A start-up sells aerial surveys of pipelines, power lines and coasts. It needs its first unmanned aircraft in the hands of field crews this season. The product is a fixed-wing, twin-boom aircraft that takes off and lands on its own wheels from short, hard strips. Two people bring it in a van, put it together and fly the same morning.

The survey instruments are already built. They sit on a common base plate, must be reached from above and take their power from the aircraft. Routes cross roads and villages, so an aircraft that no longer obeys must come down slowly, even if its main supply has failed.

The maker is a small plastics and sheet-metal workshop. It has no laminating room, and no single tool may cost more than €10,000.

| Need | Target or limit |
|---|---|
| Volume | 40 a year |
| Payload | 20 kg |
| Payload plate | eight M6 screws: two lines 160 mm apart, 80 mm pitch along the aircraft |
| Payload supply | 25 V DC, 100 W |
| Empty mass | 44 kg |
| Take-off mass | 100 kg at most |
| Endurance with full payload | at least 5 h at 110 km/h |
| Flight load | 3.8 g limit, as for normal-category aircraft |
| Touchdown at the end of a flight | 2.5 m/s sink, full payload |
| Descent after loss of control | 6 m/s at most |
| Van bed | 2.6 × 1.3 m, for any one dismantled part |
| Weather | −10 to 40 °C, sun and light rain |
| Parts and labour, without payload | €35,000 |

## Design

**What five hours asks for**

I set the take-off mass at 86.5 kg, inside the 100 kg limit and the 90 kg class of a bought recovery parachute. With an assumed lift-to-drag ratio of 8, drag is 849 N / 8 = 106 N. At 110 km/h that is 3.2 kW, or 5 kW at the shaft with a propeller efficiency of 0.65. Batteries for 5 h would hold 25 kWh and weigh 125 kg at 0.2 kWh/kg, so they lose. A petrol engine at 0.5 kg/kWh, generator included, burns about 2.7 kg/h, or 13.5 kg in all.

The engine is a two-stroke flat twin of 170 cc and 13 kW. It turns a 686 mm propeller directly, without a gearbox.

**Engine behind, instruments ahead**

An engine in the nose would blow oil and exhaust over the survey windows. Behind the wing it balances the payload, and the tank lies round the centre of gravity, so burning fuel hardly moves the balance. The booms stand 1,010 mm apart, which leaves 505 − 25 − 343 = 137 mm between blade tip and boom. When the nose is raised, the fins' skids touch at about 19° (485 mm up, 1,440 mm behind the wheels), before the propeller does.

An empty aircraft is tail-heavy. A 1.9 kg steel weight in the nose corrects that up to 8 kg of payload. From 14 kg the battery packs move to a rear station.

**A wing that fits the van**

A one-piece wing of 4.6 m doesn't fit, so each half plugs into a sleeve across the pod and is held by one M6 screw. Two 10 mm pins, 295 mm apart, take its pitching moment.

At 3.8 g each half lifts 1,612 N. With the load 0.8 m outboard of the sleeve, the root bends with 1,300 N m. The joiner is 7075-T6 tube, turned to 44.5 mm. Its weakest section, at the lock screw's hole, has a modulus of about 3,800 mm³, which gives 340 MPa against a yield of 503. Further out the moment falls, so thinner tubes of 37 and 33 mm follow, each bonded into the one before.

**Skins without a laminating room**

Carbon sandwich would be lighter, but the maker can't laminate, and bought mouldings would strain the cost aim. Sheet formed over routed plugs needs cheap tools. I use PC-ABS: 2 mm for the pod, 1.1 mm for the wing and 0.8 mm for the tail. Such thin skin wrinkles if only ribs hold it, so rigid foam of 35 kg/m³ is poured behind it in wings, tail, flaps, ailerons and elevator. I estimate wrinkling at 19 MPa against 13 MPa in the wing at 3.8 g on a sunny day. This has to be tested.

The ribs of wings and tail, their webs and most frames are laser-cut plywood. The three frames that carry wing and main gear are 7075 plate. Shapes with double curves and many openings, such as cowl, nose cone and winglets, are sintered in PA12, which needs no tool. Booms are drawn 50 × 1 mm tube. An assumed tail load of 158 N on each, 970 mm behind its socket, stresses it to 153,000 / 1,849 = 83 MPa at the socket's mouth, and to 100 MPa at most at the bolt's holes just inside.

**The control axes and what turns them**

I take 174 km/h as the top speed, where the dynamic pressure is 1,430 Pa. With a hinge coefficient of 0.35, elevator and ailerons (928 × 75 mm) each need 0.35 × 1,430 × 0.0696 × 0.075 = 2.6 N m. A sealed servo of 4 N m drives each, and the flaps have the same type. A rudder needs about 0.5 N m and has 1.5, from a smaller type of servo that also moves the throttle. Horns and servo arms are all 30 mm long, so torque passes one to one.

The nose wheel trails its steering axis by 16 mm. Under braking it carries about 215 N, and a side force of 0.8 times that asks for 2.8 N m of the 4 available.

In wings and tail each servo hangs on its own cover with a plug, and comes out without cutting the skin. The steering servo is screwed to a frame in the nose.

**Landing gear that may bend but not break**

Sprung legs with dampers would add machined pieces on both sides. One rolled leaf of 12 mm 7075 plate does the work. It tapers from 84 mm at the clamps to 32 mm at the feet. Holes for bolts would weaken it where it bends most, so rubber-faced bars clamp it and the four M8 screws pass beside it.

I estimate 491 MPa for a sink of 3 m/s at 68.5 kg, which means about 3.8 kN a wheel. Two 6001 bearings share that, each with a static rating near 2.4 kN.

The nose strut slides 25 mm on a spring of 22 N/mm. Its 8 mm preload gives 175 N, so it stays extended at rest.

**Coming down slowly**

A glide would sink at only 30.6 / 8 = 3.8 m/s, but it needs working controls and ends at 110 km/h. So a parachute lies behind the wing sleeve and over it. Its tray has a 55° ramp that leads the bag aft and up. A separate termination unit with its own cell cuts the ignition, brakes the propeller and draws the hatch's bolt. A lift of 165 N on the hatch presses the bolt against the catch and, with some 236 N in all, against its guide. At a friction of 0.3 that asks for 0.3 × 401 = 120 N. The smaller type of servo would pull 4.5 / 0.03 = 150 N at its peak torque, but only 50 N at its rated one. So the larger type draws the bolt: 12 / 0.03 = 400 N at its peak, 133 N rated. The release is still to be tested under load.

The propeller's brake and the dead engine together hold 7 N m. I estimate the air's torque at 3.5 N m at 35 m/s and 6.6 N m at top speed, so the margin there is thin. The brake must be 3 N m stronger, for the usual margin of 10 / 6.6 = 1.5. Still to be checked are its room between the engine's screws, and whether the termination unit, which now has 0.5 A for the brake, can feed it and the larger servo from its own cell.

**Petrol beside plastic and wiring**

Petrol cracks PC-ABS, so the shells are sealed with epoxy on both faces. The rotomoulded HDPE tank holds 27.8 litres. A closed bulkhead separates it from payload, batteries and power board, and leaks run to drains at both ends of its bay. The termination unit and some wiring do lie above the tank, on the deck. That unit must move ahead of the bulkhead, to a place still to be found once its cell is settled. The bulkhead ends just above the deck, so outside air must come in ahead of it and leave low in the tank's bay, or vapour could drift forward to the power board. Both openings are still to be sized and placed, clear of rain, the exhausts and the engine's scoop. A stainless sheet covers the plywood firewall, and every hole in it is filled.

A 400 W generator feeds the 25 V bus, with two battery packs behind it. On the packs alone the bus falls to about 22 V, so a converter on the floor ahead of the payload keeps that at 25 V. Avionics and ignition take under 30 W, so 100 W for the payload and some 8 W lost in its converter leave about 260 W for servos and brakes. Looms run along the walls, clear of the payload opening and the parachute. Plugs at the wing roots and booms connect as the parts slide together.

**Building and servicing it**

Frames and floors are bonded round the tank, then the two shells close over them. Wings and tail are closed and foamed in jigs. In the field the crew plugs in both wings, then the tail with its booms, and sets two screws and two bolts. The engine comes off rearward. The tank can't come out, which is the price of a bonded pod.

**Check against the brief**

- Payload and plate: missed. Eight M6 nuts sit on the given pattern, but with 20 kg aboard the rear battery station reaches some 50 mm in between the front screws, where the finished base plate lies. That station must move, and the balance be worked out again. The floor's strength is to be tested.
- Supply: met, 25 V from a 400 W generator; on the packs alone, which give about 22 V, the converter holds it, and gives up to 120 W where 100 W is asked.
- Empty mass: missed. I estimate 51 kg, or 49.1 kg without the nose weight. Metal, sheet plastic and foam cost that much. Does the buyer accept that, with take-off 13.5 kg under its limit?
- Take-off mass: met at 86.5 kg, which leaves about 17.4 kg of petrol beside a full payload.
- Endurance: to be tested; 17.4 kg at 2.7 kg/h suggests 6.4 h.
- Flight load: to be tested; the joiner has margin, and the skins rest on an estimate.
- Touchdown: to be tested. The first hard landing may set the leaf by some 5 mm. At 3.8 kN the joint between axle and leaf bears 3.8 × 29 = 110 N m. An M10 stud drawn to 30 kN, with an 18 mm collar and so a lever of 2.9 mm, would let it gape at 87 N m. So an M16 stud draws a 24 mm collar home with 40 kN, and holds 40 × 4.3 = 172 N m. Beside its hole the leaf's foot bears about 370 MPa, against a yield of 503.
- Descent: missed. I expect about 5 m/s, which bends the leaf beyond use, but the propeller's brake is 3 N m too weak, and a termination unit whose cell surely feeds that brake and the latch servo is still to be found. The descent itself is to be tested.
- Van: met, on a bed of 2.6 × 1.3 m. A wing half takes 2.3 × 0.52 m, the tail 1.66 × 1.07 m and the pod 1.9 × 0.8 m.
- Weather: to be tested.
- Cost: not costed, and neither are the tools against their limit of €10,000. Formed skins, drawn tube, flat-cut frames and tool-free printing serve it.
- Volume: no piece needs a tool meant for larger numbers; the shop's hours are not yet costed.
- Field use: the instruments are reached from above, through the forward hatch. Take-off and landing runs must still be worked out and flown, and rigging by two people in one morning timed. Whether the open changes leave time for this season isn't planned yet.

One more weak spot is balance on the ground. At the rearmost balance the wheels stand only 83 mm behind the centre of gravity, a tip-back angle of about 10° where 15° is usual. They must stand 83 × tan 15° / tan 10° = 126 mm behind it. That loads the nose wheel more, so its spring's preload must be checked, and whether the elevator still lifts the nose in a short take-off. With packs and nose weight both out and no payload, the aircraft sits on its tail, so the payload goes in before the weight comes out. A padded prop, 475 mm high, must be packed with every aircraft, for the crew to set under one fin's skid before that change. It isn't in the model yet.

**Still to be changed**

The model that follows has none of these changes yet.

- Holding up release: propeller brake, termination unit, bay air, wheels, tail prop, battery station, and the buyer's answer on empty mass.

design.py (build123d, millimetres) builds the pieces and their assembly, and ends with product, the parts list, where each made piece names the folder of its shop programs. Its other words: bodies: what moves as one, the first standing still; joins: how the copies of a body hold; joints: a tree, each at 0 in the pose drawn; stops: copies that meet at the end of a range; loops: pins that close a linkage; rolls: how it runs on the floor; springs: their two ends; cables: drawn only; order: each copy with the way it comes from, and how far; show: about six seconds of the product at work; along: threaded on before the wire is fixed; carries: the load of its use; yearly: how many are made in a year; spec: the ratings, loads, sizes and flows of such a product; drives: what moves each axis; tools: tool points with their payload; balances: it walks, flies, swims or balances. Part 1 of 6:

FILE: design.py
"""Fixed-wing twin-boom pusher UAV, 4.6 m span. x runs along the left wing, y aft from the nose tip, z up from the floor."""
import math
from collections import defaultdict
from functools import cache

from build123d import *


BOND = 0.12  # glue line on a formed skin
BUTT = 0.09  # each formed skin stops this short of a butt seam
SLOT_PLAY = 0.2  # round a tenon
TUBE_GLUE = 0.3  # on the diameter of a drawn tube that is bonded in
FOAM_DENSITY = 35  # kg/m3; on it a skin wrinkles at 19 MPa, and the wing's bears 13 MPa at 3.8 g in the sun

# Pod rows: y, half width, keel, widest line, crown, fullness above, fullness below
POD_ROWS = [
    (3, 8, 413, 421, 429, 2, 2), (20, 23, 400, 422, 445, 2, 2), (80, 53, 376, 424, 477, 2.1, 2.3), (180, 88, 353, 429, 518, 2.2, 2.6),
    (330, 118, 338, 436, 566, 2.3, 3), (550, 142, 333, 446, 624, 2.3, 3.3), (800, 158, 338, 456, 678, 2.3, 3.6),
    (1050, 167, 347, 466, 714, 2.3, 3.9), (1300, 171, 356, 484, 725, 2.3, 4), (1450, 171, 371, 508, 718, 2.4, 3.8),
    (1560, 168, 402, 540, 707, 2.7, 3.4), (1650, 156, 456, 584, 695, 3.1, 3.1), (1705, 133, 516, 612, 686, 3.2, 2.8),
    (1740, 104, 568, 627, 678, 2.9, 2.6)]
NOSE_TIP, POD_FRONT, POD_REAR, COWL_END = 3, 90, 1537, 1740
POD_WALL, POD_DRAFT, LAP_WALL, COWL_WALL = 2, 3, 1.9, 1.8
LAP_DEPTH = POD_WALL + BOND + LAP_WALL
HATCH_Z, HATCH_SLOPE, HATCH_LENGTH, SEAM = 432, 15, 900, 1
HATCH = Location((0, POD_FRONT, HATCH_Z), (HATCH_SLOPE, 0, 0))
HATCH_SCREWS, HATCH_SCREW_Z = range(50, 861, 135), 8
FLANGE_FROM, FLANGE_TO, FLANGE_BELOW, FLANGE_ABOVE = 34, 880, 12, 17
CHUTE_Z, CHUTE_FRONT, CHUTE_REAR = 686, 1041, 1499
LID_TONGUE, LID_SWING, LID_THROW = (30, 10, 3), 80, 350  # the tongue's width, the radius of its heel and its thickness
NOSE_SPIGOT, KEEL_W, KEEL_Y = 12, 40, (118, 1526)
DRAIN_X, DRAIN_Y, DRAIN_D, LIMBER_W = 28, (902, 1410), 6, 66  # at both ends of the tank's bay; leaks run to them through a notch under each frame
MAST_D, MAST_END, MAST_FOOT, MAST_DROP = 10, -165, -80, (5.5, 11)  # x of its outlet and of its foot's end; its inlet and outlet under the keel
BRIDGE_RIBS, BRIDGE_RIB_DEPTH = (984, 1026), 16
RADOME_Y, RADOME_SIZE, RADOME_SPIGOT = 785, (76, 130), 25
PROBE_Z, PROBE_D, PROBE_TIP, PROBE_LENGTH, PROBE_CONE = 421, 8, -80, 98, 6
STATIC_BORE, STATIC_HOLE, STATIC_CHAMBER = (6, 69), (1, 32), (3, 4)  # diameter and depth; diameter, and distance from the tip; its length and its rear wall
AIR_TUBE, AIR_TUBE_Y, AIR_PITCH = (3, 0.5), (-70, 32), 6  # outside and wall; the pitot tube's ends; the static line lies this far under it
COWL_SCREW_Y, COWL_SCREW_Z = 1551, (505, 565)
HEAD_OPENING_X, HEAD_OPENING_Y, HEAD_OPENING_Z = 45, (1556, 1684), 616  # each cylinder stands free in an opening of the cowl
SCOOP_W, SCOOP_LOW, SCOOP_FRONT, EXHAUST_OPENING = 144, 331, 1545, 44
BAFFLE_Z, BAFFLE_T, BAFFLE_GAP, BAFFLE_SCREWS, LINER_T = 609, 1.5, 3, [(45.5, 8), (45.5, 107)], 1
# y and z on the right side
STOP_AT, MASTER_AT, FUEL_Y = (700, 450), (335, 445), 1511
COCK_AT, FILLER_AT, VENT_AT, FUEL_SCREWS = (FUEL_Y, 543), (FUEL_Y, 512), (FUEL_Y, 481), [(FUEL_Y, 451), (FUEL_Y, 571)]
FUEL_OPENING, FUEL_RIM, FUEL_PANEL = (464, 560, 26, 8), (463, 561, 40, 14), (440, 582, 46, 12)  # from z, to z, width, radius
RIM_WALL, RIM_X, LIP_X = 1.5, 177, 187
BRAKE_LEAD_AT, LOOM_CLIPS = (1378, 377), [(620, 520), (800, 560)]  # y and z on both sides
# Toggle switches: bush, its length, case, lever's diameter and length, terminals' length
STOP_SWITCH, MASTER_SWITCH = (6, 9, (13, 8, 10), 3, 10, 4), (12, 12, (29, 19, 20), 6, 17, 8)
FILLER_D, FILLER_REACH = 12, 26
FIREWALL_T, SHIELD_T = 9, 0.4  # plywood and its stainless face
GROMMET, BRAKE_GROMMET = (6, 9, 13, POD_WALL), (3, 6, 9, POD_WALL)  # bore, groove, lips, wall
FIREWALL_GROMMET, GENERATOR_GROMMET, LEAD_GROMMET = ((d, d + 3, d + 7, FIREWALL_T + SHIELD_T) for d in (7, 5, 4))  # each is tight on its hose or lead

# Frames: y of the front face, thickness
FRAMES = {"Battery frame": (104, 12), "Servo frame": (268, 6), "Strut frame": (396, 6), "Bay frame": (570, 4), "Tank front frame": (888, 6),
          "Front spar frame": (1162, 4), "Rear spar frame": (1226, 6), "Bow frame": (1357, 6), "Tank rear frame": (1490, 4), "Firewall": (POD_REAR - SHIELD_T - FIREWALL_T, FIREWALL_T)}
METAL_FRAMES = ["Front spar frame", "Rear spar frame", "Bow frame"]  # these carry wing and main gear
PAYLOAD_Y, PAYLOAD_PITCH = 795, 80
PAYLOAD_BOLTS = [(x, PAYLOAD_Y + k * PAYLOAD_PITCH) for x in (-80, 80) for k in (-2, -1, 0, 1)]
PANEL = 4
BATTERY_TRAY_Z, FLOOR_Z, TANK_FLOOR_Z, TRAY_Z, DECK_Z = 386, 376, 391, 470, 584  # undersides
TENON, TENON_X = 24, 24
LONGERON_X, LONGERON_W, LONGERON_H = 50, 15, 12
FLOOR_HALF, TANK_FLOOR_HALF, DECK_HALF, HORN_X = 105, 72, 122, 99.5
TANK_HALF, TANK_HEIGHT, TANK_RADII, TANK_END_R, TANK_WALL = 146, 185, (55, 40), 12, 2.8  # 27.8 litres
TANK_CUSHION, TANK_PAD = (12, 3), (50, 120, 8)  # sponge at its sides and ends takes up moulding scatter, heat and swelling
TANK_Z = TANK_FLOOR_Z + PANEL + 0.3
NECK_Y, NECK_D, NECK_LENGTH, NECK_BORE = 1446, 40, 20, 25
HEADER, HEADER_Y, HEADER_BARB, HEADER_ELBOW = (50, 140), 1498, 12, (20, 34, 18)  # the elbow on its top: along its axis, over it, and how far it reaches forward
STRAP_Y, STRAP_W, STRAP_T = (960, 1090), 25, 1.5
TRIM_D, TRIM_NOSE_D, TRIM_Y, TRIM_Z, TRIM_BAR, TRIM_SCREW_X = 72, 48, (48, 76, 116), 432, (106, 16, 4), 47

# Wing
WING_Z, ROOT_X, TIP_X = 630, 178, 2100
ROOT_LE, ROOT_CHORD, ROOT_THICK = 1023, 494, 72
TIP_LE, TIP_CHORD, TIP_THICK = 1128, 280, 42
CAMBER, WING_WALL = 0.02, 1.1
SURFACE_CHORD, SURFACE_HALF, EDGE_HALF, HINGE_V = 75, 12, 0.7, 0.85
# Root fairing rows: x, and how far it flares ahead of, behind, over and under the root section
STUB_ROWS = [(84, 62, 16, 7, 21), (104, 32, 10, 4.5, 13), (124, 14, 6, 2.7, 7), (148, 4, 3, 1.2, 3), (ROOT_X, 0, 0, 0, 0), (ROOT_X + 14, -1, -1, -0.5, -0.9)]
ROOT_FILLET, ROOT_FILLET_Y = 6, (1032, 1512)  # under the fairing
STUB_EDGE = 2.8  # a blunter trailing edge than the wing's
# Tip rows: run along the span, x, z, lean, leading edge, chord, thickness
TIP_ROWS = [(0, TIP_X, WING_Z, 0, TIP_LE, TIP_CHORD, TIP_THICK), (35, 2135, 630, 6, 1130, 278, 40), (70, 2170, 637, 24, 1142, 272, 34),
            (105, 2198, 661, 50, 1208, 224, 26), (145, 2217, 698, 68, 1268, 190, 20), (270, 2257, 815, 70, 1357, 139, 15), (390, 2296, 928, 72, 1443, 90, 11)]
WINGLET_RUN, TIP_WALL, TIP_SPIGOT = 145, 1.5, 16
TONGUE_Y, TONGUE_SIZE, TONGUE_SCREWS = 1345, (56, 7, 20), (-16, 16)
LENS_X, LENS_Y, LAMP_AT = 2146, 1200, (1172, 635)
# Spar tubes: outside, wall, from x, to x
SPAR_Y, SPAR_Z, LOCK_X = 1196, 637, 151
SLEEVE, JOINER, MID_SPAR, TIP_SPAR = (52, 4, -177, 177), (45, 4.4, 2, 760), (37, 2.7, 640, 1400), (33, 1.1, 1300, 1905)
JOINT_D, JOINT_PLAY = 44.5, 0.1  # the joiner is turned and the sleeve bored to this fit
LOCK_PLUG = (MID_SPAR[0] + 0.1, 10, 14)  # outside, bore, length; takes the lock screw's thread in the joiner
BLOCK_X, BLOCK_T, BLOCK_LOW, BLOCK_SCREW_Z, BEAM_SCREW_PITCH = 109, 20, 589, 599, 45
ROOT_GAP = 2.5  # from the wing's joint to the rib on each side of it: room for the flanges of bushes and connector
RIBS = [(ROOT_X + ROOT_GAP + 4.5, 9), (472, 6), (538, 6), (1185, 4), (1900, 4)]  # x, thickness
STUB_RIB_T, DUCT_Y, DUCT_D, ROOT_PLUG_Y, SADDLE_PEG = 9, 1234, 16, 1272, (1345, 638, 8)
INCIDENCE_PINS, INCIDENCE_D, INCIDENCE_BUSH = [(1080, 635), (1375, 631)], 10, (20, 26)  # y and z; the bush's body and flange
PLUG_D, PLUG_FLANGE, PLUG_LENGTH, SERVO_PLUG = 24, 27, 24, (10, 8)

# Hinged surfaces, in the frame of their hinge line: x along it, y aft, the horn toward -z
HINGE_X, FLAP_FROM, FLAP_LENGTH, SURFACE_LENGTH, SURFACE_GAP = 537.3, 2, 625, 928, 3
FLAP_STATIONS, SURFACE_STATIONS = (0,), (-155, 155)
NOSE_R, SURFACE_WALL, END_FLANGE, COLLAR_W, COLLAR_END, SHROUD = 11.5, 0.8, 10, 16, 27, 6
WEB_Y, WEB_T, LUG_T, TANG, WIRE_D, LUG_ROOM = -17, 4, 4, 6, 3, 4.6
LUG_FLOAT = 2  # each way, at every lug but the one in the horn's rib, which locates the surface
ARM, LINK, HORN_T = 30, 85, 6
WIRE_POINT, WIRE_INSERT = 0.8, 7  # its chamfer; from a hinge wire to the top of its set screw's insert
# Servos: length along the shaft, reach ahead of and behind it, thickness
BIG_SERVO, SMALL_SERVO, SERVO_NOSE = (66, 38, 16, 26), (48, 30, 12, 20), 4
COVER_T, MOUNT_T, MOUNT_SKIRT, MOUNT_BOSS, HOOD_WALL = 2, 2, 5.5, (9, 7), 1
# Opposite corners, in a servo's frame: the pocket for a loop of its lead, and the boxes in which that lead leaves the wing's duct
LEAD_POCKET, FLAP_BOX, AILERON_BOX = ((-62, -66, -30), (10, -2, 14.5)), ((-96, -101, 0), (-44, -52, 26)), ((-96, -66, 0), (71.5, -34, 22))
RUDDER_BAY, FENCE_WALL, FENCE_GAP, INNER_DUCT_D = ((-15, -69, -30), (130, 27, 30)), 1.5, 0.8, 20

# Booms and tail
BOOM_X, BOOM_Z, BOOM_D, BOOM_WALL, BOOM_FRONT, BOOM_REAR, BOOM_BOLT_Y = 505, 618, 50, 1, 1336, 2670, 1525
SADDLE_W, SADDLE_FRONT, SADDLE_END, SADDLE_R, SADDLE_SLOTS = 60, 1168, 1545, 29, {1: 1365, -1: 1230}
SOCKET, SOCKET_BORE, SOCKET_FRONT, BOOM_PLUG_Z = (53, 1.5), BOOM_D + 0.35, 1325, 626
BOOM_PLUG_Y = SOCKET_FRONT + ROOT_GAP
BOOM_LINER = (1515, 1550)  # from y, to y
TAIL_WALL = 0.8
STAB_LE, STAB_CHORD, STAB_THICK, STAB_HALF = 2466, 294, 37, 467
STAB_SPAR_Y, STAB_SPAR, STAB_CABLE_Y, STAB_CABLE_D, STAB_BOLT_Y, STAB_RIBS = 2515, (20, 1, -490, 490), 2572, 14, 2645, (-300, 300)
# Fin rows: z, leading edge, thickness
FIN_ROWS = [(520, 2540, 21), (555, 2476, 26), (590, 2408, 29), (618, 2386, 29.5), (646, 2412, 29.5), (675, 2484, 29.5), (715, 2552, 29.5), (800, 2666, 28), (895, 2786, 21)]
FIN_LOW, FIN_HIGH, FIN_TE, FIN_TE_Z, FIN_SWEEP = 520, 895, 2840, 665, 26
# Caps of the fin: z, leading edge, trailing edge, thickness
FIN_TIP_ROWS = [(910, 2813, 2959, 18), (922, 2850, 2965, 14), (932, 2898, 2970, 9), (942, 2954, 2975, 4)]
SKID_ROWS = [(506, 2568, 2762, 18), (494, 2598, 2754, 14), (485, 2628, 2740, 10), (479, 2655, 2718, 5)]
RUDDER_CHORD, RUDDER_HALF, RUDDER_NOSE, RUDDER_LOW, RUDDER_HORN_Z, RUDDER_LUGS, RUDDER_SHROUD = 66, 7.5, 7, 662, 700, (22, -186), 4.5
RUDDER_WIRE, RUDDER_WIRE_SCREW, FIN_POST, FIN_TANG, FIN_RIB_Z = (-254, 34), -224, (-196, 38), (16, 110), 658
BLISTER_FRONT, BLISTER_TAPER, BLISTER_END = 2340, 2680, 2808

# Main gear
BOW_Y, BOW_Z, BOW_R, BOW_FLAT = 1300, 340, 190, 127
BOW_T, BOW_WIDTHS = 12, (84, 74, 32)
# Each clamp is two bars with rubber faces, drawn down on sleeves beside the leaf, which rocks between them
CLAMP_X, CLAMP_W, CLAMP_T, CLAMP_PLAY, CUSHION_T, CUSHION_SQUEEZE = 85, 20, 8, 0.5, 3, 0.5
BOW_SLEEVE = (12, 8.2, BOW_T + 2 * (CUSHION_T - CUSHION_SQUEEZE))  # outside, bore, length
CLAMP_Y = (BOW_WIDTHS[0] + BOW_SLEEVE[0]) / 2 + CLAMP_PLAY
BOW_BOLTS = [(i * CLAMP_X, j * CLAMP_Y) for i in (-1, 1) for j in (-1, 1)]
BOW_EAR = (50, 68, 4)  # ears against the sleeves keep the leaf from sliding: x of their foot and top, and their height
GEAR_PLATE_HALF, GEAR_PLATE_T, GEAR_SCREW_X, GEAR_SCREW_Z = 97, 14, (-70, -44, 44, 70), 378
BOW_SPACER = (16, 8.5, GEAR_SCREW_Z - GEAR_PLATE_T / 2 - BOW_Z - BOW_SLEEVE[2] / 2 - CLAMP_T)
WHEEL_X = 352
# Tyre: outside, width. Hub: rim, flange, width, recess, bearing seats' outer faces apart. Bearing: bore, outside, width
MAIN_TYRE, MAIN_HUB, MAIN_BEARING = (156, 50), (78, 86, 44, 70, 28), (12, 28, 8)
NOSE_TYRE, NOSE_HUB, NOSE_BEARING = (106, 36), (50, 56, 30, 42, 26), (8, 22, 7)
RIM_FLANGE, HUB_HOLES, AXLE_THREAD = 3, (6, 16, 50), 10
AXLE_COLLAR, AXLE_STUDS, FOOT_THREAD = 24, (37, 16), 16  # the stud in the bow's foot is thicker than the wheel's
BRAKE_D, BRAKE_MAGNET, BRAKE_PLATE = 66, 10, 2  # in the inner recess of each main hub

# Nose gear
STEER_Y, NOSE_AXLE_Y, STRUT_TRAVEL = 372, 388, 25
LEG_TOP, LEG_TOP_Y, LEG_FOOT_R, LEG_T, LEG_EDGE_R, LEG_BOLTS = 300, (358, 408), 13, 24, 6, [(322, 97), (328, 117)]
FORK_GAP, FORK_T = 42, 4
SHAFT_D, SHAFT_LOW, SHAFT_HIGH, SHAFT_FLAT, SHAFT_FLAT_Z, LEG_PIN_Z = 16, 264, 502, 4, 432, 274
SEAT_Z, SEAT_T, SEAT_HALF, SEAT_SCREW_X, BUSH_D = (346, 480), 16, 29, 20, 18
COLLAR_D, COLLAR_T, SPRING_D, SPRING_WIRE, SPRING_COILS, SPRING_PRELOAD = 34, 12, 32, 4.5, 9, 8
COLLAR_Z, STEER_ARM_Z = SEAT_Z[0] + SEAT_T + 1, SEAT_Z[1] - 1 - SEAT_T
SPRING_LENGTH = STEER_ARM_Z - COLLAR_Z - COLLAR_T
BUMP_D, BUMP_LENGTH, BELLY_HOLE = 22, SEAT_Z[0] - STRUT_TRAVEL - LEG_TOP, 24
FAIRING_Y, FAIRING_W, FAIRING_Z = (338, 474), 64, (290, 279)

# Engine, from its mounting face on the shaft's axis
SHAFT_Z, ISOLATOR_D, ISOLATOR_H, ISOLATOR_STUD, ENGINE_PLATE_T = 627, 25, 20, 18, 5
ENGINE_Y = POD_REAR + ISOLATOR_H + ENGINE_PLATE_T
ISOLATORS, ENGINE_BOLTS = [(55, 47), (-55, 47), (45, -55), (-45, -55)], [(x, z) for x in (-29, 29) for z in (-29, 29)]
THROTTLE_IDLE, THROTTLE_TRAVEL, PLUG_CAP_X, CYLINDER_HEAD_X, CARB_HALF = 60, 80, 140, 118, 22
CYLINDER_Y, EXHAUST_AT, THROTTLE_AT, HUB_Y = {1: 62, -1: 52}, (76, -92), Vector(-28, 41, -75), 203
HALL_SENSORS = {"ignition": Vector(8, 122, -34), "speed": Vector(0, 118, 38)}
ACCESSORY_SHAFT, ACCESSORY_SEAT, BRAKE_FLANGE = 14, (12, 5, 7), 72  # the brake's seat on that shaft: diameter, its flat from the axis, length
PROP_R, PROP_PITCH, PROP_ANGLE, PROP_HUB, PROP_PCD, PROP_PILOT, PROP_PLATE_T = 343, 457, 22, (60, 28), 42, 10, 4
# Blade rows: radius, chord, thickness
BLADE_ROWS = [(22, 34, 20), (60, 42, 15), (110, 56, 11), (170, 62, 8), (230, 56, 6), (285, 46, 4.5), (325, 34, 3), (PROP_R, 20, 2)]

# Parachute latch and equipment
LATCH_SERVO_Y, LATCH_ANGLE, LATCH_TRAVEL, BOLT_H, BOLT_LENGTH = 934, 13.5, 14, 10, 62
LATCH_Y = LATCH_SERVO_Y + LINK + ARM * math.sin(math.radians(LATCH_ANGLE))
LATCH_PLATE_T, LATCH_PLATE_SCREWS = 2, [(-12, 922), (80, 922), (-12, 1085), (12, 1085)]
LATCH_FLOOR = DECK_Z + PANEL + LATCH_PLATE_T
LATCH_Z = LATCH_FLOOR + BIG_SERVO[3] / 2 + ARM * math.cos(math.radians(LATCH_ANGLE))
GUIDE_Y, GUIDE_PIN_Y, GUIDE_SCREW_X, CATCH_Y, CATCH_SLOT = (1038, 1075), 1050, 13, 1083, 8
# The parachute's well lies behind the sleeve, and its rear wall is a ramp: y of its floor, half width, underside, corner radius
WELL_Y, WELL_HALF, WELL_Z, WELL_R = (1244, 1391), 94.9, 562, 20
RAMP_ANGLE, RAMP_TOP, RAMP_CHEEK, TRAY_T, TRAY_SCREW_Y, TRAY_SIDE_SCREW = 55, 698, 42, 1.2, 1236, (1422, 650)
PACK_Y, PACK_PLAY, PILOT_Y, PILOT_D, HANK, HANK_X = (1168, 1480), 3, 1130, 66, (44, 68, 92), 58
BEAM_T, BEAM_EYES, BEAM_EYE_Z, BEAM_END_Z = 4, (1110, 1322), 652, 650
BEAM_X = BLOCK_X - (BLOCK_T + BEAM_T) / 2
CLEAT, CLEAT_HOLE, CLEAT_PITCH = (25, 3, 36), 16, 18  # an angle: leg, wall, length; its holes from the heel, and apart
BOARD_SIZE, BOARD_AT, STANDOFF = (86, 160, 1.6), (58, 491), 8
BOARD_HOLES = [(38, -73), (16, -29), (38, 73)]  # on each side; the middle pair backs the fuses
BOARD_PLUGS = {"left battery": (24, -65), "right battery": (0, -65), "regulator": (-24, -65), "left servos": (32, 19), "payload": (16, 19), "pod servos": (0, 19),
               "avionics": (-16, 19), "right servos": (-32, 19), "elevator": (-33, 54), "termination": (-15.8, 52), "stop switch": (3, 52), "left lamp": (17, 52), "right lamp": (17, 62),
               "left brake": (31, 52), "right brake": (31, 62), "autopilot": (-20.8, 73), "ignition": (3, 73)}
BATTERY, BATTERY_AT, BATTERY_TRAY_HALF, BATTERY_PAD = (51, 138, 74), (28, 194), 48, (104, 68, 5)
BATTERY_STRAP_Y, BATTERY_SOCKET_Y, BATTERY_PLUG = {1: 170, -1: 205}, 54, (16, 8, 20)
REAR_STATION_SLOTS = (577, 633, 689)  # with a heavy payload the packs are strapped crosswise between these
# Boxed units: width, length, height
AUTOPILOT, RADIO, ALTIMETER, REGULATOR, IGNITION, TERMINATION = (52, 90, 30), (46, 84, 22), (50, 70, 20), (56, 96, 28), (44, 70, 26), (50, 80, 24)
AUTOPILOT_AT, RADIO_AT, ALTIMETER_AT, REGULATOR_AT, IGNITION_AT, TERMINATION_AT = (-22, 490), (-80, 500), (8, 515), (-50, 486), (0, 433), (-58, 960)
WHIP, RADIO_WHIP_AT, TERMINATION_WHIP_AT = (28, 8, 8, 70), (-80, 419), (-58, 1034)  # its foot's diameter and height, its rod's diameter, and its height
CONVERTER, CONVERTER_AT = (34, 82, 24), (80, 475)  # on the payload floor, outside the longeron
UNIT_FOOT, TEE_HOLE = 4, 5.1
FUEL_HOLE, GENERATOR_HOLE = (30, 545), (-29, 678)
LEAD_HOLES = {"ignition": (58, 478), "throttle": (66, 524), "speed": (-8, 679), "brake": (33, 679)}
PITOT_HOLE, PITOT_WAY, TRAY_HOLE, SPARK_HOLE = Vector(-47, 110, 408), Vector(-3, 5, 0).normalized(), (0, 417), (132, 12)

X, Y, Z = Vector(1, 0, 0), Vector(0, 1, 0), Vector(0, 0, 1)
BASE = (Align.CENTER, Align.CENTER, Align.MIN)
TOP = (Align.CENTER, Align.CENTER, Align.MAX)


# ---------------------------------------------------------------- Lines and surfaces

def steps(a, b, count):
    return [a + (b - a) * k / (count - 1) for k in range(count)]


def faired(rows, station):
    """The row at any station, on smooth curves through the given rows."""
    def slope(j, i):
        a, b, c = rows[(m := max(1, min(len(rows) - 2, j))) - 1:m + 2]
        p, q = (b[i] - a[i]) / (b[0] - a[0]), (c[i] - b[i]) / (c[0] - b[0])
        return p + (q - p) * (2 * rows[j][0] - a[0] - b[0]) / (c[0] - a[0])

    k = max(0, min(len(rows) - 2, sum(r[0] <= station for r in rows) - 1))
    a, b = rows[k], rows[k + 1]
    h = b[0] - a[0]
    t = (station - a[0]) / h
    return [a[i] + t * t * (3 - 2 * t) * (b[i] - a[i]) + t * (1 - t) * h * ((1 - t) * slope(k, i) - t * slope(k + 1, i)) for i in range(1, len(a))]


def where(rising, low=0.0, high=1.0):
    """Where a rising function passes zero."""
    for _ in range(24):
        middle = (low + high) / 2
        low, high = (middle, high) if rising(middle) < 0 else (low, middle)
    return middle


def closed(*runs):
    """A flat face bounded by runs of points: each run is a smooth curve, and straight lines join the runs."""
    edges = []
    for run, following in zip(runs, runs[1:] + runs[:1]):
        if len(run) > 1:
            edges.append(Edge.make_spline(run, parameters=list(range(len(run)))))
        if (run[-1] - following[0]).length > 1e-6:
            edges.append(Edge.make_line(run[-1], following[0]))
    return Face(Wire(edges))


def lofted(sections, ruled=False):
    return Solid.make_loft([section.outer_wire() for section in sections], ruled)


def frame_at(origin, z_dir, x_dir=None):
    return Location(Plane(origin=origin, x_dir=x_dir, z_dir=z_dir))


def zone(low, high, place=Location()):
    """A box between two corners."""
    return place * Solid.make_box(*(Vector(high) - Vector(low)), Plane(low))


def bores(holes):
    """Drilled holes, each given by its start, direction, diameter and depth."""
    return [Solid.make_cylinder(d / 2, depth, Plane(origin=start, z_dir=way)) for start, way, d, depth in holes]


def normal(surface, station, v):
    along = surface(station + 0.5, v) - surface(station - 0.5, v)
    return along.cross(surface(station, min(v + 1e-3, 1)) - surface(station, max(v - 1e-3, 0))).normalized()


def sunk(surface, station, v, depth, axis):
    """The point of a section, square to the axis, that lies depth under the surface."""
    if not depth:
        return surface(station, v)
    n = normal(surface, station, v)
    flat = n - axis * n.dot(axis)
    return surface(station, v) + flat * (depth / flat.dot(flat))


@cache
def pod_row(y):
    return faired([(math.sqrt(r[0]), *r[1:]) for r in POD_ROWS], math.sqrt(y))


def pod_surface(y, v):
    """The left side of the pod, from the crown (v = 0) to the keel (v = 1)."""
    half, keel, mid, crown, above, below = pod_row(y)
    c, s = math.sin(v * math.pi), math.cos(v * math.pi)
    n, high = (above, crown - mid) if s > 0 else (below, mid - keel)
    r = (abs(c) ** n + abs(s) ** n) ** (-1 / n)
    return Vector(half * r * c, y, mid + (high - half * r * c * math.tan(math.radians(POD_DRAFT))) * r * s)


def pod_line(y, depth):
    points = [sunk(pod_surface, y, v, depth, Y) for v in steps(0, 1, 25)]
    return [Vector(0, y, points[0].Z), *points[1:-1], Vector(0, y, points[-1].Z)]


def pod_spot(y, z, side=1):
    """A point on the pod's side, and the way out there."""
    v = where(lambda v: z - pod_surface(y, v).Z)
    return [Vector(side * p.X, p.Y, p.Z) for p in (pod_surface(y, v), -normal(pod_surface, y, v))]


def across(points):
    return [Vector(-p.X, p.Y, p.Z) for p in points]


def pod_stations(front, rear):
    """Sections stand closer at the nose and at the tail, where the pod curves most."""
    bend = lambda y: math.sqrt(y) + (max(y - 1100, 0) / 150) ** 2
    count = max(7, round(bend(rear) - bend(front)))
    return [front, *(where(lambda y: bend(y) - b, front, rear) for b in steps(bend(front), bend(rear), count)[1:-1]), rear]


def pod_body(depth, front, rear):
    """A length of the whole pod, depth under its skin."""
    return lofted([closed(line, across(line)[::-1]) for line in (pod_line(y, depth) for y in pod_stations(front, rear))])


def pod_half(depth, front, rear, past=0):
    """A length of its left half, which may reach past the middle plane."""
    lines = [pod_line(y, depth) for y in pod_stations(front, rear)]
    return lofted([closed(line, [line[-1] + Vector(-past, 0, -0.05 * past)], [line[0] + Vector(-past, 0, 0.05 * past)]) for line in lines])


def pod_layer(outer, inner, front, rear):
    """A layer of the left half between two depths."""
    return lofted([closed(pod_line(y, outer), pod_line(y, inner)[::-1]) for y in pod_stations(front, rear)])


def pod_arch(outer, inner, front, rear):
    """A layer over the crown, from side to side."""
    def section(y):
        a, b = pod_line(y, outer)[:15], pod_line(y, inner)[:15]
        return closed(across(a)[::-1], a, b[::-1], across(b))
    return lofted([section(y) for y in pod_stations(front, rear)])


def hatch_edge(y):
    return HATCH_Z + (y - POD_FRONT) * math.tan(math.radians(HATCH_SLOPE))


def foil(v, chord, thick, camber=0, flap=SURFACE_CHORD, hinge_half=SURFACE_HALF, edge=EDGE_HALF):
    """A point on one side of an airfoil, as distance and height: a round nose, a faired middle and a straight wedge behind the hinge."""
    crest, hinge, wedge = 0.3 * chord, chord - flap, (hinge_half - edge) / flap
    if v >= HINGE_V:
        aft = flap * (v - HINGE_V) / (1 - HINGE_V)
        return hinge + aft, hinge_half - wedge * aft
    s = hinge * (1 - math.cos(v / HINGE_V * math.pi / 2))
    if s < crest:
        x = s / chord
        half = thick / 2 * (2.969 * math.sqrt(x) - 1.26 * x - 3.516 * x ** 2 + 2.843 * x ** 3 - 1.015 * x ** 4)  # NACA four-digit nose
    else:
        u = (s - crest) / (hinge - crest)
        half = thick / 2 + (hinge_half - thick / 2) * u * u * (3 - 2 * u) - wedge * (hinge - crest) * u * u * (u - 1)
    return s, half + camber * chord * 6.75 * (s / hinge) * (1 - s / hinge) ** 2


def wing_point(x, v, up, depth=0):
    """A point on or under the upper (up = 1) or lower side of the left wing."""
    def surface(x, v):
        (s0, h0), (s1, h1) = foil(v, ROOT_CHORD, ROOT_THICK, up * CAMBER), foil(v, TIP_CHORD, TIP_THICK, up * CAMBER)
        f = (x - ROOT_X) / (TIP_X - ROOT_X)
        return Vector(x, (ROOT_LE + s0) * (1 - f) + (TIP_LE + s1) * f, WING_Z + up * (h0 * (1 - f) + h1 * f))
    p = sunk(surface, x, v, -up * depth, X)
    return p if v else Vector(x, p.Y, WING_Z)


def stab_point(x, v, up, depth=0):
    def surface(x, v):
        s, h = foil(v, STAB_CHORD, STAB_THICK)
        return Vector(x, STAB_LE + s, BOOM_Z + up * h)
    p = sunk(surface, x, v, -up * depth, X)
    return p if v else Vector(x, p.Y, BOOM_Z)


def fin_edge(z):
    return FIN_TE + (z - FIN_TE_Z) * math.tan(math.radians(FIN_SWEEP))


def fin_point(z, v, side, depth=0):
    """A point of a fin that stands on the middle plane."""
    le, thick = faired(FIN_ROWS, z)
    le += depth * math.hypot(1, (faired(FIN_ROWS, z + 10)[0] - faired(FIN_ROWS, z - 10)[0]) / 20)
    s, h = foil(v, fin_edge(z) - le, thick - 2 * depth, 0, RUDDER_CHORD, RUDDER_HALF - depth, EDGE_HALF - depth)
    return Vector(side * h, le + s, z)


def side_line(point, station, up, depth=0, end=None, first=0):
    """One side of an airfoil from its nose to its trailing edge, or to y = end."""
    last = 1 if end is None else where(lambda v: point(station, v, up, depth).Y - end)
    return [point(station, v, up, depth) for v in steps(first, last, 21)]


def point_at(point, station, y, up, depth=0):
    return point(station, where(lambda v: point(station, v, up, depth).Y - y), up, depth)


def airfoil(point, station, depth=0, end=None, first=0):
    return closed(side_line(point, station, 1, depth, end, first)[::-1], side_line(point, station, -1, depth, end, first))


def stub_surface(x, v):
    """The root fairing, from the trailing edge over the top and back."""
    ahead, behind, over, under = faired(STUB_ROWS, x)
    up = 1 if v < 0.5 else -1
    s, h = foil(abs(2 * v - 1), ROOT_CHORD, ROOT_THICK, up * CAMBER)
    f = s / ROOT_CHORD
    h += (over if up > 0 else under) * math.tanh(4 * math.sqrt(f)) + STUB_EDGE * f ** 12
    return Vector(x, ROOT_LE - ahead + f * (ROOT_CHORD + ahead + behind), WING_Z + up * h)


def stub_line(x, depth):
    points = [sunk(stub_surface, x, v, depth, X) for v in steps(0, 1, 41)]
    return [points[0] - Y * depth, *points[1:-1], points[-1] - Y * depth]


def stub_body(depth, end):
    def section(x):
        line = stub_line(x, depth)
        if depth:
            return closed(line)
        edge = POD_WALL * 0.85  # the formed edge's corners are broken
        return closed([line[0] - Y * edge, *line[1:-1], line[-1] - Y * edge], [line[-1] + Z * edge], [line[0] - Z * edge])
    return lofted([section(x) for x in steps(STUB_ROWS[0][0] - depth, end, 7)])


def root_fillet(depth):
    """Rounds the corner between the pod and the underside of the root fairing; it runs out toward both ends."""
    def section(y):
        radius = ROOT_FILLET * math.tanh(0.4 + min(abs(y - end) for end in ROOT_FILLET_Y) / 20)
        reach = radius - 0.5

        def ball(z):
            point, out = pod_spot(y, z)
            out = Vector(out.X, 0, out.Z).normalized()
            return point + out * reach, out
        underside = lambda x: stub_surface(x, where(lambda v: stub_surface(x, v).Y - y, 0.5)).Z
        centre, out = ball(where(lambda z: ball(z)[0].Z + reach - underside(ball(z)[0].X), WING_Z - 80, WING_Z))
        arc = [centre + Z.rotate(Axis.Y, -angle) * (radius + depth) for angle in steps(0, Z.get_angle(-out), 7)]
        return closed(arc, [Vector(arc[-1].X - 20, y, arc[0].Z)])
    front, rear = ROOT_FILLET_Y[0] + depth, ROOT_FILLET_Y[1] - depth
    return lofted([section(front + (rear - front) * (1 - math.cos(angle)) / 2) for angle in steps(0, math.pi, 19)])


def tip_row(run):
    """The wing tip curves up; the winglet is straight."""
    return faired(TIP_ROWS if run < WINGLET_RUN else TIP_ROWS[-3:], run)


def tip_frame(run):
    x, z, lean, *_ = tip_row(run)
    return Plane(origin=(x, 0, z), x_dir=Y, z_dir=(math.cos(math.radians(lean)), 0, math.sin(math.radians(lean))))


def tip_section(run, hollow=False):
    """A section of the wing tip or winglet, or of the room in it, which runs on into the trailing wedge."""
    *_, le, chord, thick = tip_row(run)

    def side(up, stations):
        points = [foil(v, TIP_CHORD, TIP_THICK, up * CAMBER) for v in stations]
        return [tip_frame(run).from_local_coords((le + s * chord / TIP_CHORD, up * (h * thick / TIP_THICK - hollow * TIP_WALL), 0)) for s, h in points]
    if not hollow:
        return closed(side(1, steps(0, 1, 21))[::-1], side(-1, steps(0, 1, 21)))
    body, wedge = steps(0.22, HINGE_V, 9), [where(lambda v: TIP_WALL + 0.8 - foil(v, TIP_CHORD, TIP_THICK)[1] * thick / TIP_THICK, HINGE_V + 0.005)]
    return closed(side(1, wedge), side(1, body)[::-1], side(-1, body), side(-1, wedge))


def hinge_y(x):
    return wing_point(x, HINGE_V, 1).Y


WING_HINGE = frame_at((HINGE_X, hinge_y(HINGE_X), WING_Z), Z, (TIP_X - ROOT_X, hinge_y(TIP_X) - hinge_y(ROOT_X), 0))
FLAP = WING_HINGE * Pos(FLAP_FROM + FLAP_LENGTH / 2, 0, 0)
AILERON = FLAP * Pos(FLAP_LENGTH / 2 + SURFACE_GAP + SURFACE_LENGTH / 2, 0, 0)
ELEVATOR = Pos(0, STAB_LE + STAB_CHORD - SURFACE_CHORD, BOOM_Z)
RUDDER = frame_at((0, fin_edge(RUDDER_HORN_Z) - RUDDER_CHORD, RUDDER_HORN_Z), X, -Z.rotate(Axis.X, -FIN_SWEEP))
FLAP_HORN, AILERON_HORN, ELEVATOR_HORN = FLAP * Pos(FLAP_STATIONS[0], 0, 0), AILERON * Pos(SURFACE_STATIONS[0], 0, 0), ELEVATOR * Pos(SURFACE_STATIONS[0], 0, 0)


def spot(place, x=0, y=0, z=0):
    return (place * Pos(x, y, z)).position


def heading(place, own):
    return spot(place, *own) - spot(place)


def lug_stations(length, stations):
    end = length / 2 - LUG_ROOM / 2
    return [-end, *stations, end]


def servo_outline(size, margin):
    """Centre and sides of the rectangle that lies a margin outside a servo and its arm."""
    length, ahead, behind, _ = size
    return ((SERVO_NOSE + length - 4) / 2, (behind - ahead) / 2), (SERVO_NOSE + length + 4 + 2 * margin, ahead + behind + 2 * margin)


def servo_holes(size):
    length, ahead, behind, _ = size
    return [(x, y) for x in (SERVO_NOSE + 7, SERVO_NOSE + length - 6) for y in (6 - ahead, behind - 6)]


WINDOW_MARGIN, COVER_SCREW_MARGIN, COVER_MARGIN, MOUNT_MARGIN = 1.5, 5.5, 10.5, 16


def cover_holes(size):
    (x, y), (w, h) = servo_outline(size, COVER_SCREW_MARGIN)
    return [(x + i * w / 2, y + j * h / 2) for i in (-1, 1) for j in (-1, 1)]


def servo_seat(horn, size, inner):
    """Where a servo lies: one link ahead of its hinge, on a mount that follows the inside of the skin. inner gives the skin's point under any point."""
    (cx, cy), (w, h) = servo_outline(size, MOUNT_MARGIN)
    height = lambda x, y: spot(horn.inverse(), *inner(spot(horn, x, y))).Z
    y = -LINK
    for _ in range(2):
        slope = (height(cx, y + cy + h / 2) - height(cx, y + cy - h / 2)) / h
        z = max(height(cx + a, y + cy + b) - slope * (cy + b) for a in steps(-w / 2, w / 2, 3) for b in (-h / 2, h / 2)) + 0.2 + size[3] / 2 * math.hypot(1, slope)
        y = -math.sqrt(LINK ** 2 - z ** 2)
    return horn * Location((0, y, z), (math.degrees(math.atan(slope)), 0, 0))


FLAP_SERVO, AILERON_SERVO = (servo_seat(horn, BIG_SERVO, lambda p: point_at(wing_point, p.X, p.Y, -1, WING_WALL)) for horn in (FLAP_HORN, AILERON_HORN))
ELEVATOR_SERVO = servo_seat(ELEVATOR_HORN, BIG_SERVO, lambda p: point_at(stab_point, p.X, p.Y, -1, TAIL_WALL))
RUDDER_SERVO = servo_seat(RUDDER, SMALL_SERVO, lambda p: point_at(fin_point, p.Z, p.Y, -1, TAIL_WALL))
STEER_SERVO = frame_at((0, STEER_Y - LINK, STEER_ARM_Z + 1), Y, -Z)
THROTTLE_PIVOT, THROTTLE_SERVO_Y = Vector(-2, ENGINE_Y, SHAFT_Z) + THROTTLE_AT, POD_REAR + STANDOFF + COVER_T + SMALL_SERVO[3] / 2
THROTTLE_SERVO = frame_at((THROTTLE_PIVOT.X, THROTTLE_SERVO_Y, THROTTLE_PIVOT.Z - math.sqrt(LINK ** 2 - (THROTTLE_PIVOT.Y - THROTTLE_SERVO_Y) ** 2)), Y, X)
LATCH_SERVO = Pos(1, LATCH_SERVO_Y, LATCH_FLOOR + BIG_SERVO[3] / 2)


def servo_opening(horn, seat, size):
    """The outline of a servo cover's opening, in the chord plane."""
    centre, sides = servo_outline(size, COVER_MARGIN + 0.8)
    middle = spot(horn.inverse() * seat, *centre, -size[3] / 2 - COVER_T / 2)
    with BuildSketch() as opening:
        RectangleRounded(*sides, 5)
    return horn * Pos(middle.X, middle.Y, 0) * opening.face()


def through(face, reach=300):
    """A flat face drawn out to both sides."""
    way = face.normal_at() * reach
    return Solid.extrude(Pos(-way) * face, way * 2)


def cut_line(corners, radius=0, rounded=()):
    """An open line through corners, of which some are rounded."""
    with BuildLine() as line:
        Polyline(*corners)
        if rounded:
            fillet([v for v in line.vertices() if any((Vector(v) - Vector(corners[k])).length < 1e-3 for k in rounded)], radius)
    return line.wire()


def beyond(line, *corners):
    """All that lies between an open line and further corners."""
    points = [line @ 1, *map(Vector, corners), line @ 0]
    return through(Face(Wire([*line.edges(), *(Edge.make_line(a, b) for a, b in zip(points, points[1:]))])))


# ---------------------------------------------------------------- Pod

def shell_edge():
    """The top edge of the pod shells, on which the hatches lie."""
    knee = POD_FRONT + (CHUTE_Z - HATCH_Z) / math.tan(math.radians(HATCH_SLOPE))
    return cut_line([(0, POD_FRONT - 15, hatch_edge(POD_FRONT - 15)), (0, knee, CHUTE_Z), (0, POD_REAR + 15, CHUTE_Z)])


def shell_holes(side):
    holes = [(Vector(side * LOCK_X, SPAR_Y, CHUTE_Z), -Z, 13, 18), (Vector(0, STEER_Y, 328), Z, BELLY_HOLE, 24)]
    holes += [(Vector(x, BOW_Y + y, 348), Z, BOW_SPACER[0] + 1, 26) for x, y in BOW_BOLTS if x * side > 0]
    holes += [(Vector(side * DRAIN_X, y, pod_row(y)[1] - 2), Z, DRAIN_D, 12) for y in DRAIN_Y]
    fittings = [(STOP_AT, STOP_SWITCH[0] + 0.2), (MASTER_AT, MASTER_SWITCH[0] + 0.2), *[(at, 4.5) for at in FUEL_SCREWS]]
    for at, d in [(BRAKE_LEAD_AT, BRAKE_GROMMET[1]), *fittings * (side < 0)]:
        point, out = pod_spot(*at, side)
        holes.append((point + out * 2, -out, d, 10))
    return holes


@cache
def shell_room():
    return pod_half(POD_WALL, POD_FRONT - 25, POD_REAR + 25, past=4) + stub_body(POD_WALL, ROOT_X + 12) + root_fillet(POD_WALL)


@cache
def pod_shell():
    with BuildPart() as shell:
        add(pod_half(0, POD_FRONT - 25, POD_REAR + 25))
        add(stub_body(0, ROOT_X))
        add(root_fillet(0))
        add(zone((BUTT, POD_FRONT, 0), (ROOT_X - BUTT, POD_REAR, 900)), mode=Mode.INTERSECT)
        add(beyond(shell_edge(), (0, POD_REAR + 15, 900), (0, POD_FRONT - 15, 900)), mode=Mode.SUBTRACT)
        add(shell_room(), mode=Mode.SUBTRACT)
    return shell.part


def make_left_pod_shell():
    """Shells and keel strip are sealed on both faces with a petrol-proof epoxy paint."""
    with BuildPart() as shell:
        add(pod_shell())
        add(bores(shell_holes(1)), mode=Mode.SUBTRACT)
    return shell.part


def fuel_opening():
    return Plane.YZ.offset(-pod_row(FUEL_Y)[0]) * window(*FUEL_OPENING, FUEL_Y).face()


def make_right_pod_shell():
    with BuildPart() as shell:
        add(pod_shell().mirror(Plane.YZ))
        add(through(fuel_opening(), 30), mode=Mode.SUBTRACT)
        add(bores(shell_holes(-1)), mode=Mode.SUBTRACT)
    return shell.part


def make_fuel_panel():
    """Carries cock, filler and vent, and comes out with their hoses. Its rim keeps spills off the skin, and its lip sheds them clear."""
    low, high, width, radius = FUEL_RIM
    fittings = [(COCK_AT, FILLER_D + 0.2), (FILLER_AT, FILLER_D + 0.2), (VENT_AT, GROMMET[1]), *[(at, 4.5) for at in FUEL_SCREWS]]
    with BuildPart() as rim:
        with BuildSketch(Plane.YZ):
            add(window(*FUEL_RIM, FUEL_Y))
            add(window(low + RIM_WALL, high - RIM_WALL, width - 2 * RIM_WALL, radius - RIM_WALL, FUEL_Y), mode=Mode.SUBTRACT)
        extrude(amount=-LIP_X)
        add(zone((-LIP_X, FUEL_Y - width, low + 8), (-RIM_X, FUEL_Y + width, high)), mode=Mode.SUBTRACT)
    with BuildPart() as panel:
        with BuildSketch(Plane.YZ):
            add(window(*FUEL_PANEL, FUEL_Y))
        extrude(amount=-LIP_X)
        add(pod_body(-BOND - POD_WALL, FUEL_Y - width, FUEL_Y + width), mode=Mode.INTERSECT)
        add(rim.part)
        add(pod_body(-BOND, FUEL_Y - width, FUEL_Y + width), mode=Mode.SUBTRACT)
        add(bores([(point + out * 4, -out, d, 6) for at, d in fittings for point, out in [pod_spot(*at, -1)]]), mode=Mode.SUBTRACT)
    return panel.part


def make_drain_mast(y):
    """Gathers a pair of drains, and leads them to the right, well aside of the scoop."""
    keel = pod_row(y)[1]
    inlet, outlet = (Vector(x, y, keel - drop) for x, drop in zip((DRAIN_X + 2, MAST_END), MAST_DROP))
    run = outlet - inlet
    with BuildPart() as mast:
        with BuildSketch(Plane.XY.offset(inlet.Z - 4.5)):
            with Locations(((DRAIN_X + 10 + MAST_FOOT) / 2, y)):
                SlotOverall(DRAIN_X + 10 - MAST_FOOT, MAST_D + 5)
        extrude(amount=24)
        add(bores([(inlet + X * 2, run, MAST_D, run.length + 2)]))
        add(pod_body(-BOND, y - 30, y + 30), mode=Mode.SUBTRACT)
        add(bores([(inlet, run, DRAIN_D, run.length + 1), *[((side * DRAIN_X, y, inlet.Z - 1), Z, DRAIN_D - 1, 12) for side in (1, -1)]]), mode=Mode.SUBTRACT)
    return mast.part


KEEL_HOLES = [(Vector(0, STEER_Y, 328), Z, BELLY_HOLE, 24)]


def make_keel_strip():
    """Laps the seam between the shells from inside."""
    with BuildPart() as strip:
        add(pod_body(POD_WALL + BOND, POD_FRONT, POD_REAR))
        add(zone((-KEEL_W / 2, KEEL_Y[0], 300), (KEEL_W / 2, KEEL_Y[1], 410)), mode=Mode.INTERSECT)
        add(pod_body(LAP_DEPTH, POD_FRONT, POD_REAR), mode=Mode.SUBTRACT)
        add(bores(KEEL_HOLES), mode=Mode.SUBTRACT)
    return strip.part


def hatch_screws(side):
    """Each screw's seat on the forward hatch, and the way out there."""
    return [pod_spot(p.Y, p.Z, side) for p in (spot(HATCH, 0, y, HATCH_SCREW_Z) for y in HATCH_SCREWS)]


def hatch_holes(*sides):
    """The screw holes in the hatch's own frame."""
    local = lambda p: spot(HATCH.inverse(), *p)
    return [(local(p + out * 2), (local(p - out) - local(p)), 4.5, 10) for side in sides for p, out in hatch_screws(side)]


def radome_frame():
    crown = lambda y: pod_surface(y, 0)
    return frame_at(crown(RADOME_Y), X.cross(crown(RADOME_Y + 5) - crown(RADOME_Y - 5)), X)


def radome_hole():
    place = HATCH.inverse() * radome_frame()
    return [(spot(place, z=3), spot(place, z=-1) - spot(place), RADOME_SPIGOT, 16)]


def make_forward_hatch():
    with BuildPart() as hatch:
        add(HATCH.inverse() * pod_arch(0, POD_WALL, POD_FRONT - 25, CHUTE_FRONT))
        add(zone((-200, SEAM, 0.2), (200, HATCH_LENGTH - SEAM, 200)), mode=Mode.INTERSECT)
        add(bores(hatch_holes(1, -1) + radome_hole()), mode=Mode.SUBTRACT)
    return hatch.part


@cache
def make_left_hatch_flange():
    with BuildPart() as flange:
        add(HATCH.inverse() * pod_layer(POD_WALL + BOND, LAP_DEPTH, POD_FRONT, CHUTE_FRONT))
        add(zone((1, FLANGE_FROM, -FLANGE_BELOW), (200, FLANGE_TO, FLANGE_ABOVE)), mode=Mode.INTERSECT)
        add(bores(hatch_holes(1)), mode=Mode.SUBTRACT)
    return flange.part


def other_hand(part):
    with BuildPart() as mirrored:
        add(part.mirror(Plane.YZ))
    return mirrored.part


def make_right_hatch_flange():
    return other_hand(make_left_hatch_flange())

def make_antenna_cover():
    with BuildPart() as cover:
        add(pod_arch(-POD_WALL - BOND, -BOND, RADOME_Y - 90, RADOME_Y + 90))
        with BuildSketch(Plane(radome_frame())):
            SlotOverall(RADOME_SIZE[1], RADOME_SIZE[0], rotation=90)
        extrude(amount=30, both=True, mode=Mode.INTERSECT)
        with Locations(radome_frame() * Pos(0, 0, 0.8)):
            Cylinder(RADOME_SPIGOT / 2 - 0.3, 8.8, align=TOP)  # carries the antenna
    return cover.part


PROBE_END = PROBE_TIP + PROBE_LENGTH
PITOT_TUBE, STATIC_NIPPLE = (*AIR_TUBE, *AIR_TUBE_Y), (*AIR_TUBE, PROBE_END + STATIC_CHAMBER[0], AIR_TUBE_Y[1])


def make_nose_cone():
    with BuildPart() as cone:
        add(pod_body(0, NOSE_TIP, POD_FRONT - 0.3))
        add(zone((-100, -0.3, -0.3), (100, 100, 100), HATCH), mode=Mode.SUBTRACT)
        add(pod_body(POD_WALL + BOND, POD_FRONT - 30, POD_FRONT + NOSE_SPIGOT))  # spigot under shells and hatch
        add(pod_body(LAP_DEPTH + 0.5, PROBE_END + sum(STATIC_CHAMBER), POD_FRONT + 20), mode=Mode.SUBTRACT)
        with BuildSketch(Plane.XZ.offset(-PROBE_END)):  # the static chamber
            with Locations((0, PROBE_Z - AIR_PITCH / 2)):
                SlotCenterToCenter(AIR_PITCH, STATIC_BORE[0], rotation=90)
        extrude(amount=-STATIC_CHAMBER[0], mode=Mode.SUBTRACT)
        add(bores([((0, 0, PROBE_Z), Y, PROBE_D + 0.2, PROBE_END), *[((0, PROBE_END, PROBE_Z - drop), Y, AIR_TUBE[0] + 0.2, 20) for drop in (0, AIR_PITCH)]]), mode=Mode.SUBTRACT)
    return cone.part


PITOT_BORE = AIR_TUBE[0] + 0.1
STATIC_HOLES = [(way * PROBE_D / 2 + Z * (PROBE_LENGTH - STATIC_HOLE[1]), -way, STATIC_HOLE[0], 2) for way in (X, Y, -X, -Y)]


def make_probe():
    """Pitot and static: the pitot tube is bonded into its nose, and the static holes open into the room round that tube."""
    d, depth = STATIC_BORE
    with BuildPart() as probe:
        Cylinder(PROBE_D / 2, PROBE_LENGTH, align=BASE)
        chamfer(probe.edges().sort_by(Axis.Z)[-1], PROBE_CONE, 1.2, reference=probe.faces().filter_by(GeomType.CYLINDER)[0])
        Cylinder(PITOT_BORE / 2, PROBE_LENGTH, align=BASE, mode=Mode.SUBTRACT)
        add(turned([(0, 0), (d, 0), (d, depth), (0, depth + 0.3 * d)]), mode=Mode.SUBTRACT)
        add(bores(STATIC_HOLES), mode=Mode.SUBTRACT)
    return probe.part


def make_pitot_tube():
    return tube(PITOT_TUBE)


def make_static_nipple():
    return tube(STATIC_NIPPLE)


def make_bridge():
    """Ties the shells together between the two hatches."""
    front, rear = spot(HATCH, 0, HATCH_LENGTH).Y - 40, CHUTE_FRONT - SEAM
    rebate = pod_arch(-3, POD_WALL + BOND, front - 5, rear + 10) - zone((-200, HATCH_LENGTH, 0.3), (200, 1200, 200), HATCH)
    with BuildPart() as bridge:
        add(pod_arch(0, LAP_DEPTH, front, rear))
        for y in BRIDGE_RIBS:
            add(pod_arch(POD_WALL + 1, BRIDGE_RIB_DEPTH, y, y + 4))
        add(zone((-200, FLANGE_TO + 8, -FLANGE_BELOW), (200, 1200, 200), HATCH), mode=Mode.INTERSECT)
        add(rebate, mode=Mode.SUBTRACT)
    return bridge.part


def make_parachute_hatch():
    with BuildPart() as hatch:
        add(pod_arch(0, POD_WALL, CHUTE_FRONT - 25, CHUTE_REAR + 25))
        add(zone((-200, CHUTE_FRONT, CHUTE_Z + 0.3), (200, CHUTE_REAR, 800)), mode=Mode.INTERSECT)
    return hatch.part


LID_PIVOT = pod_surface(CHUTE_REAR + 1, 0)


def make_rear_deck():
    width, heel, _ = LID_TONGUE
    with BuildPart() as ribs:
        cradle = Pos(LID_PIVOT)
        add(zone((-width / 2 - 4, -4, -heel - 3), (width / 2 + 4, heel + 4, -heel - 0.2), cradle))  # the heel of the lid's tongue rolls on this floor
        for side in (1, -1):
            add(zone((-1.9, 1, -heel - 1), (1.9, heel + 4, 5), cradle * Pos(side * (width / 2 + 2.1), 0, 0)))
        add(zone((-100, front_of("Firewall") - 3.5, CHUTE_Z + SEAM), (100, front_of("Firewall") - BOND, 800)))  # bonded to the firewall
        add(pod_body(POD_WALL / 2, CHUTE_REAR - 10, POD_REAR + 10), mode=Mode.INTERSECT)
    with BuildPart() as deck:
        add(pod_arch(0, POD_WALL, CHUTE_REAR + 2, POD_REAR))
        add(zone((-200, 0, CHUTE_Z + SEAM), (200, 2000, 800)), mode=Mode.INTERSECT)
        add(ribs.part)
    return deck.part


def make_hatch_tongue():
    """Its heel holds the parachute hatch's tail under the rear deck, and comes free as the hatch swings up."""
    width, heel, thickness = LID_TONGUE
    with BuildPart() as tongue:
        add(zone((-width / 2, CHUTE_REAR - 35, CHUTE_Z), (width / 2, LID_PIVOT.Y, 800)))
        add(pod_body(POD_WALL + 0.5 + thickness, CHUTE_REAR - 50, POD_REAR), mode=Mode.SUBTRACT)
        with Locations(LID_PIVOT):
            Cylinder(heel, width, rotation=(0, 90, 0))
        add(pod_body(POD_WALL + BOND, CHUTE_REAR - 50, POD_REAR), mode=Mode.INTERSECT)
        add(pod_arch(0, POD_WALL + 0.5, CHUTE_REAR - 1, POD_REAR - 10), mode=Mode.SUBTRACT)
    return tongue.part


def make_hatch_catch():
    """Hangs from the parachute hatch, and takes the latch bolt."""
    top = pod_surface(CATCH_Y, 0).Z
    with BuildPart() as catch:
        with BuildSketch(Plane.XZ.offset(-CATCH_Y)):
            Polygon((-9, LATCH_Z - 12), (9, LATCH_Z - 12), (16, top + 5), (-16, top + 5), align=None)
            with Locations((0, LATCH_Z - 0.5)):
                Rectangle(CATCH_SLOT, BOLT_H + 1.6, mode=Mode.SUBTRACT)
        extrude(amount=3, both=True)
        with Locations((0, CATCH_Y - 16, top)):
            Box(40, 46, 20)
        add(pod_body(POD_WALL + BOND, CHUTE_FRONT - 10, CHUTE_FRONT + 60), mode=Mode.INTERSECT)
    return catch.part


def cowl_screws(side):
    return [pod_spot(COWL_SCREW_Y, z, side) for z in COWL_SCREW_Z]


def scoop(wall, front):
    """Under the chin it reaches below the belly, and feeds cylinders and carburettor."""
    with BuildPart() as duct:
        for y, low, width, radius in ((front, SCOOP_LOW, SCOOP_W, 50), (POD_REAR + 60, SCOOP_LOW + 24, SCOOP_W, 50), (POD_REAR + 140 - 4 * wall, 496, 70, 20)):
            with BuildSketch(Plane.XZ.offset(-y)):
                with Locations((0, low + 60)):
                    RectangleRounded(width - 2 * wall, 120 - 2 * wall, radius - wall)
        loft(ruled=True)
    return duct.part


def exhaust_openings():
    """Some air leaves round the silencers."""
    return bores([((side * EXHAUST_AT[0], ENGINE_Y + 100, SHAFT_Z + EXHAUST_AT[1]), Y, EXHAUST_OPENING, 100) for side in (1, -1)])


def make_cowl():
    """Under the baffles it is a plenum: the air rises through the cylinders' fins, and leaves by the openings round them."""
    with BuildPart() as room:
        add(pod_body(COWL_WALL, POD_REAR - 2, COWL_END + 2))
        add(zone((-200, COWL_END - COWL_WALL, 400), (200, COWL_END + 5, BAFFLE_Z + BAFFLE_T)), mode=Mode.SUBTRACT)  # the plenum's rear wall
        add(bores([((0, COWL_END - 5, SHAFT_Z), Y, PROP_HUB[0] + 4, 7)]))
    with BuildPart() as cowl:
        add(pod_body(0, POD_REAR + 0.3, COWL_END))
        add(scoop(0, SCOOP_FRONT))
        add(room.part, mode=Mode.SUBTRACT)
        add(scoop(COWL_WALL + 0.4, POD_REAR - 2), mode=Mode.SUBTRACT)
        with BuildSketch(Plane.XY.offset(HEAD_OPENING_Z)):
            for side in (1, -1):
                add(window(*HEAD_OPENING_Y, 150, 20, side * (HEAD_OPENING_X + 75)))
        extrude(amount=100, mode=Mode.SUBTRACT)
        add(exhaust_openings(), mode=Mode.SUBTRACT)
        for d, depth in ((8.5, 2), (4.5, 6)):  # spot faces and screw holes
            add(bores([(p + out * 2, -out, d, depth) for side in (1, -1) for p, out in cowl_screws(side)]), mode=Mode.SUBTRACT)
    return cowl.part


def make_cowl_liner():
    """Turns the silencers' heat back from the nylon."""
    with BuildPart() as liner:
        add(pod_body(COWL_WALL + BOND, POD_REAR - 2, COWL_END + 2))
        add(zone((-200, POD_REAR + 30, 300), (200, COWL_END - 4, BAFFLE_Z - 2)), mode=Mode.INTERSECT)
        add(pod_body(COWL_WALL + BOND + LINER_T, POD_REAR - 2, COWL_END + 2), mode=Mode.SUBTRACT)
        add(scoop(COWL_WALL + 0.4, POD_REAR - 2), mode=Mode.SUBTRACT)
        add(exhaust_openings(), mode=Mode.SUBTRACT)
    return liner.part
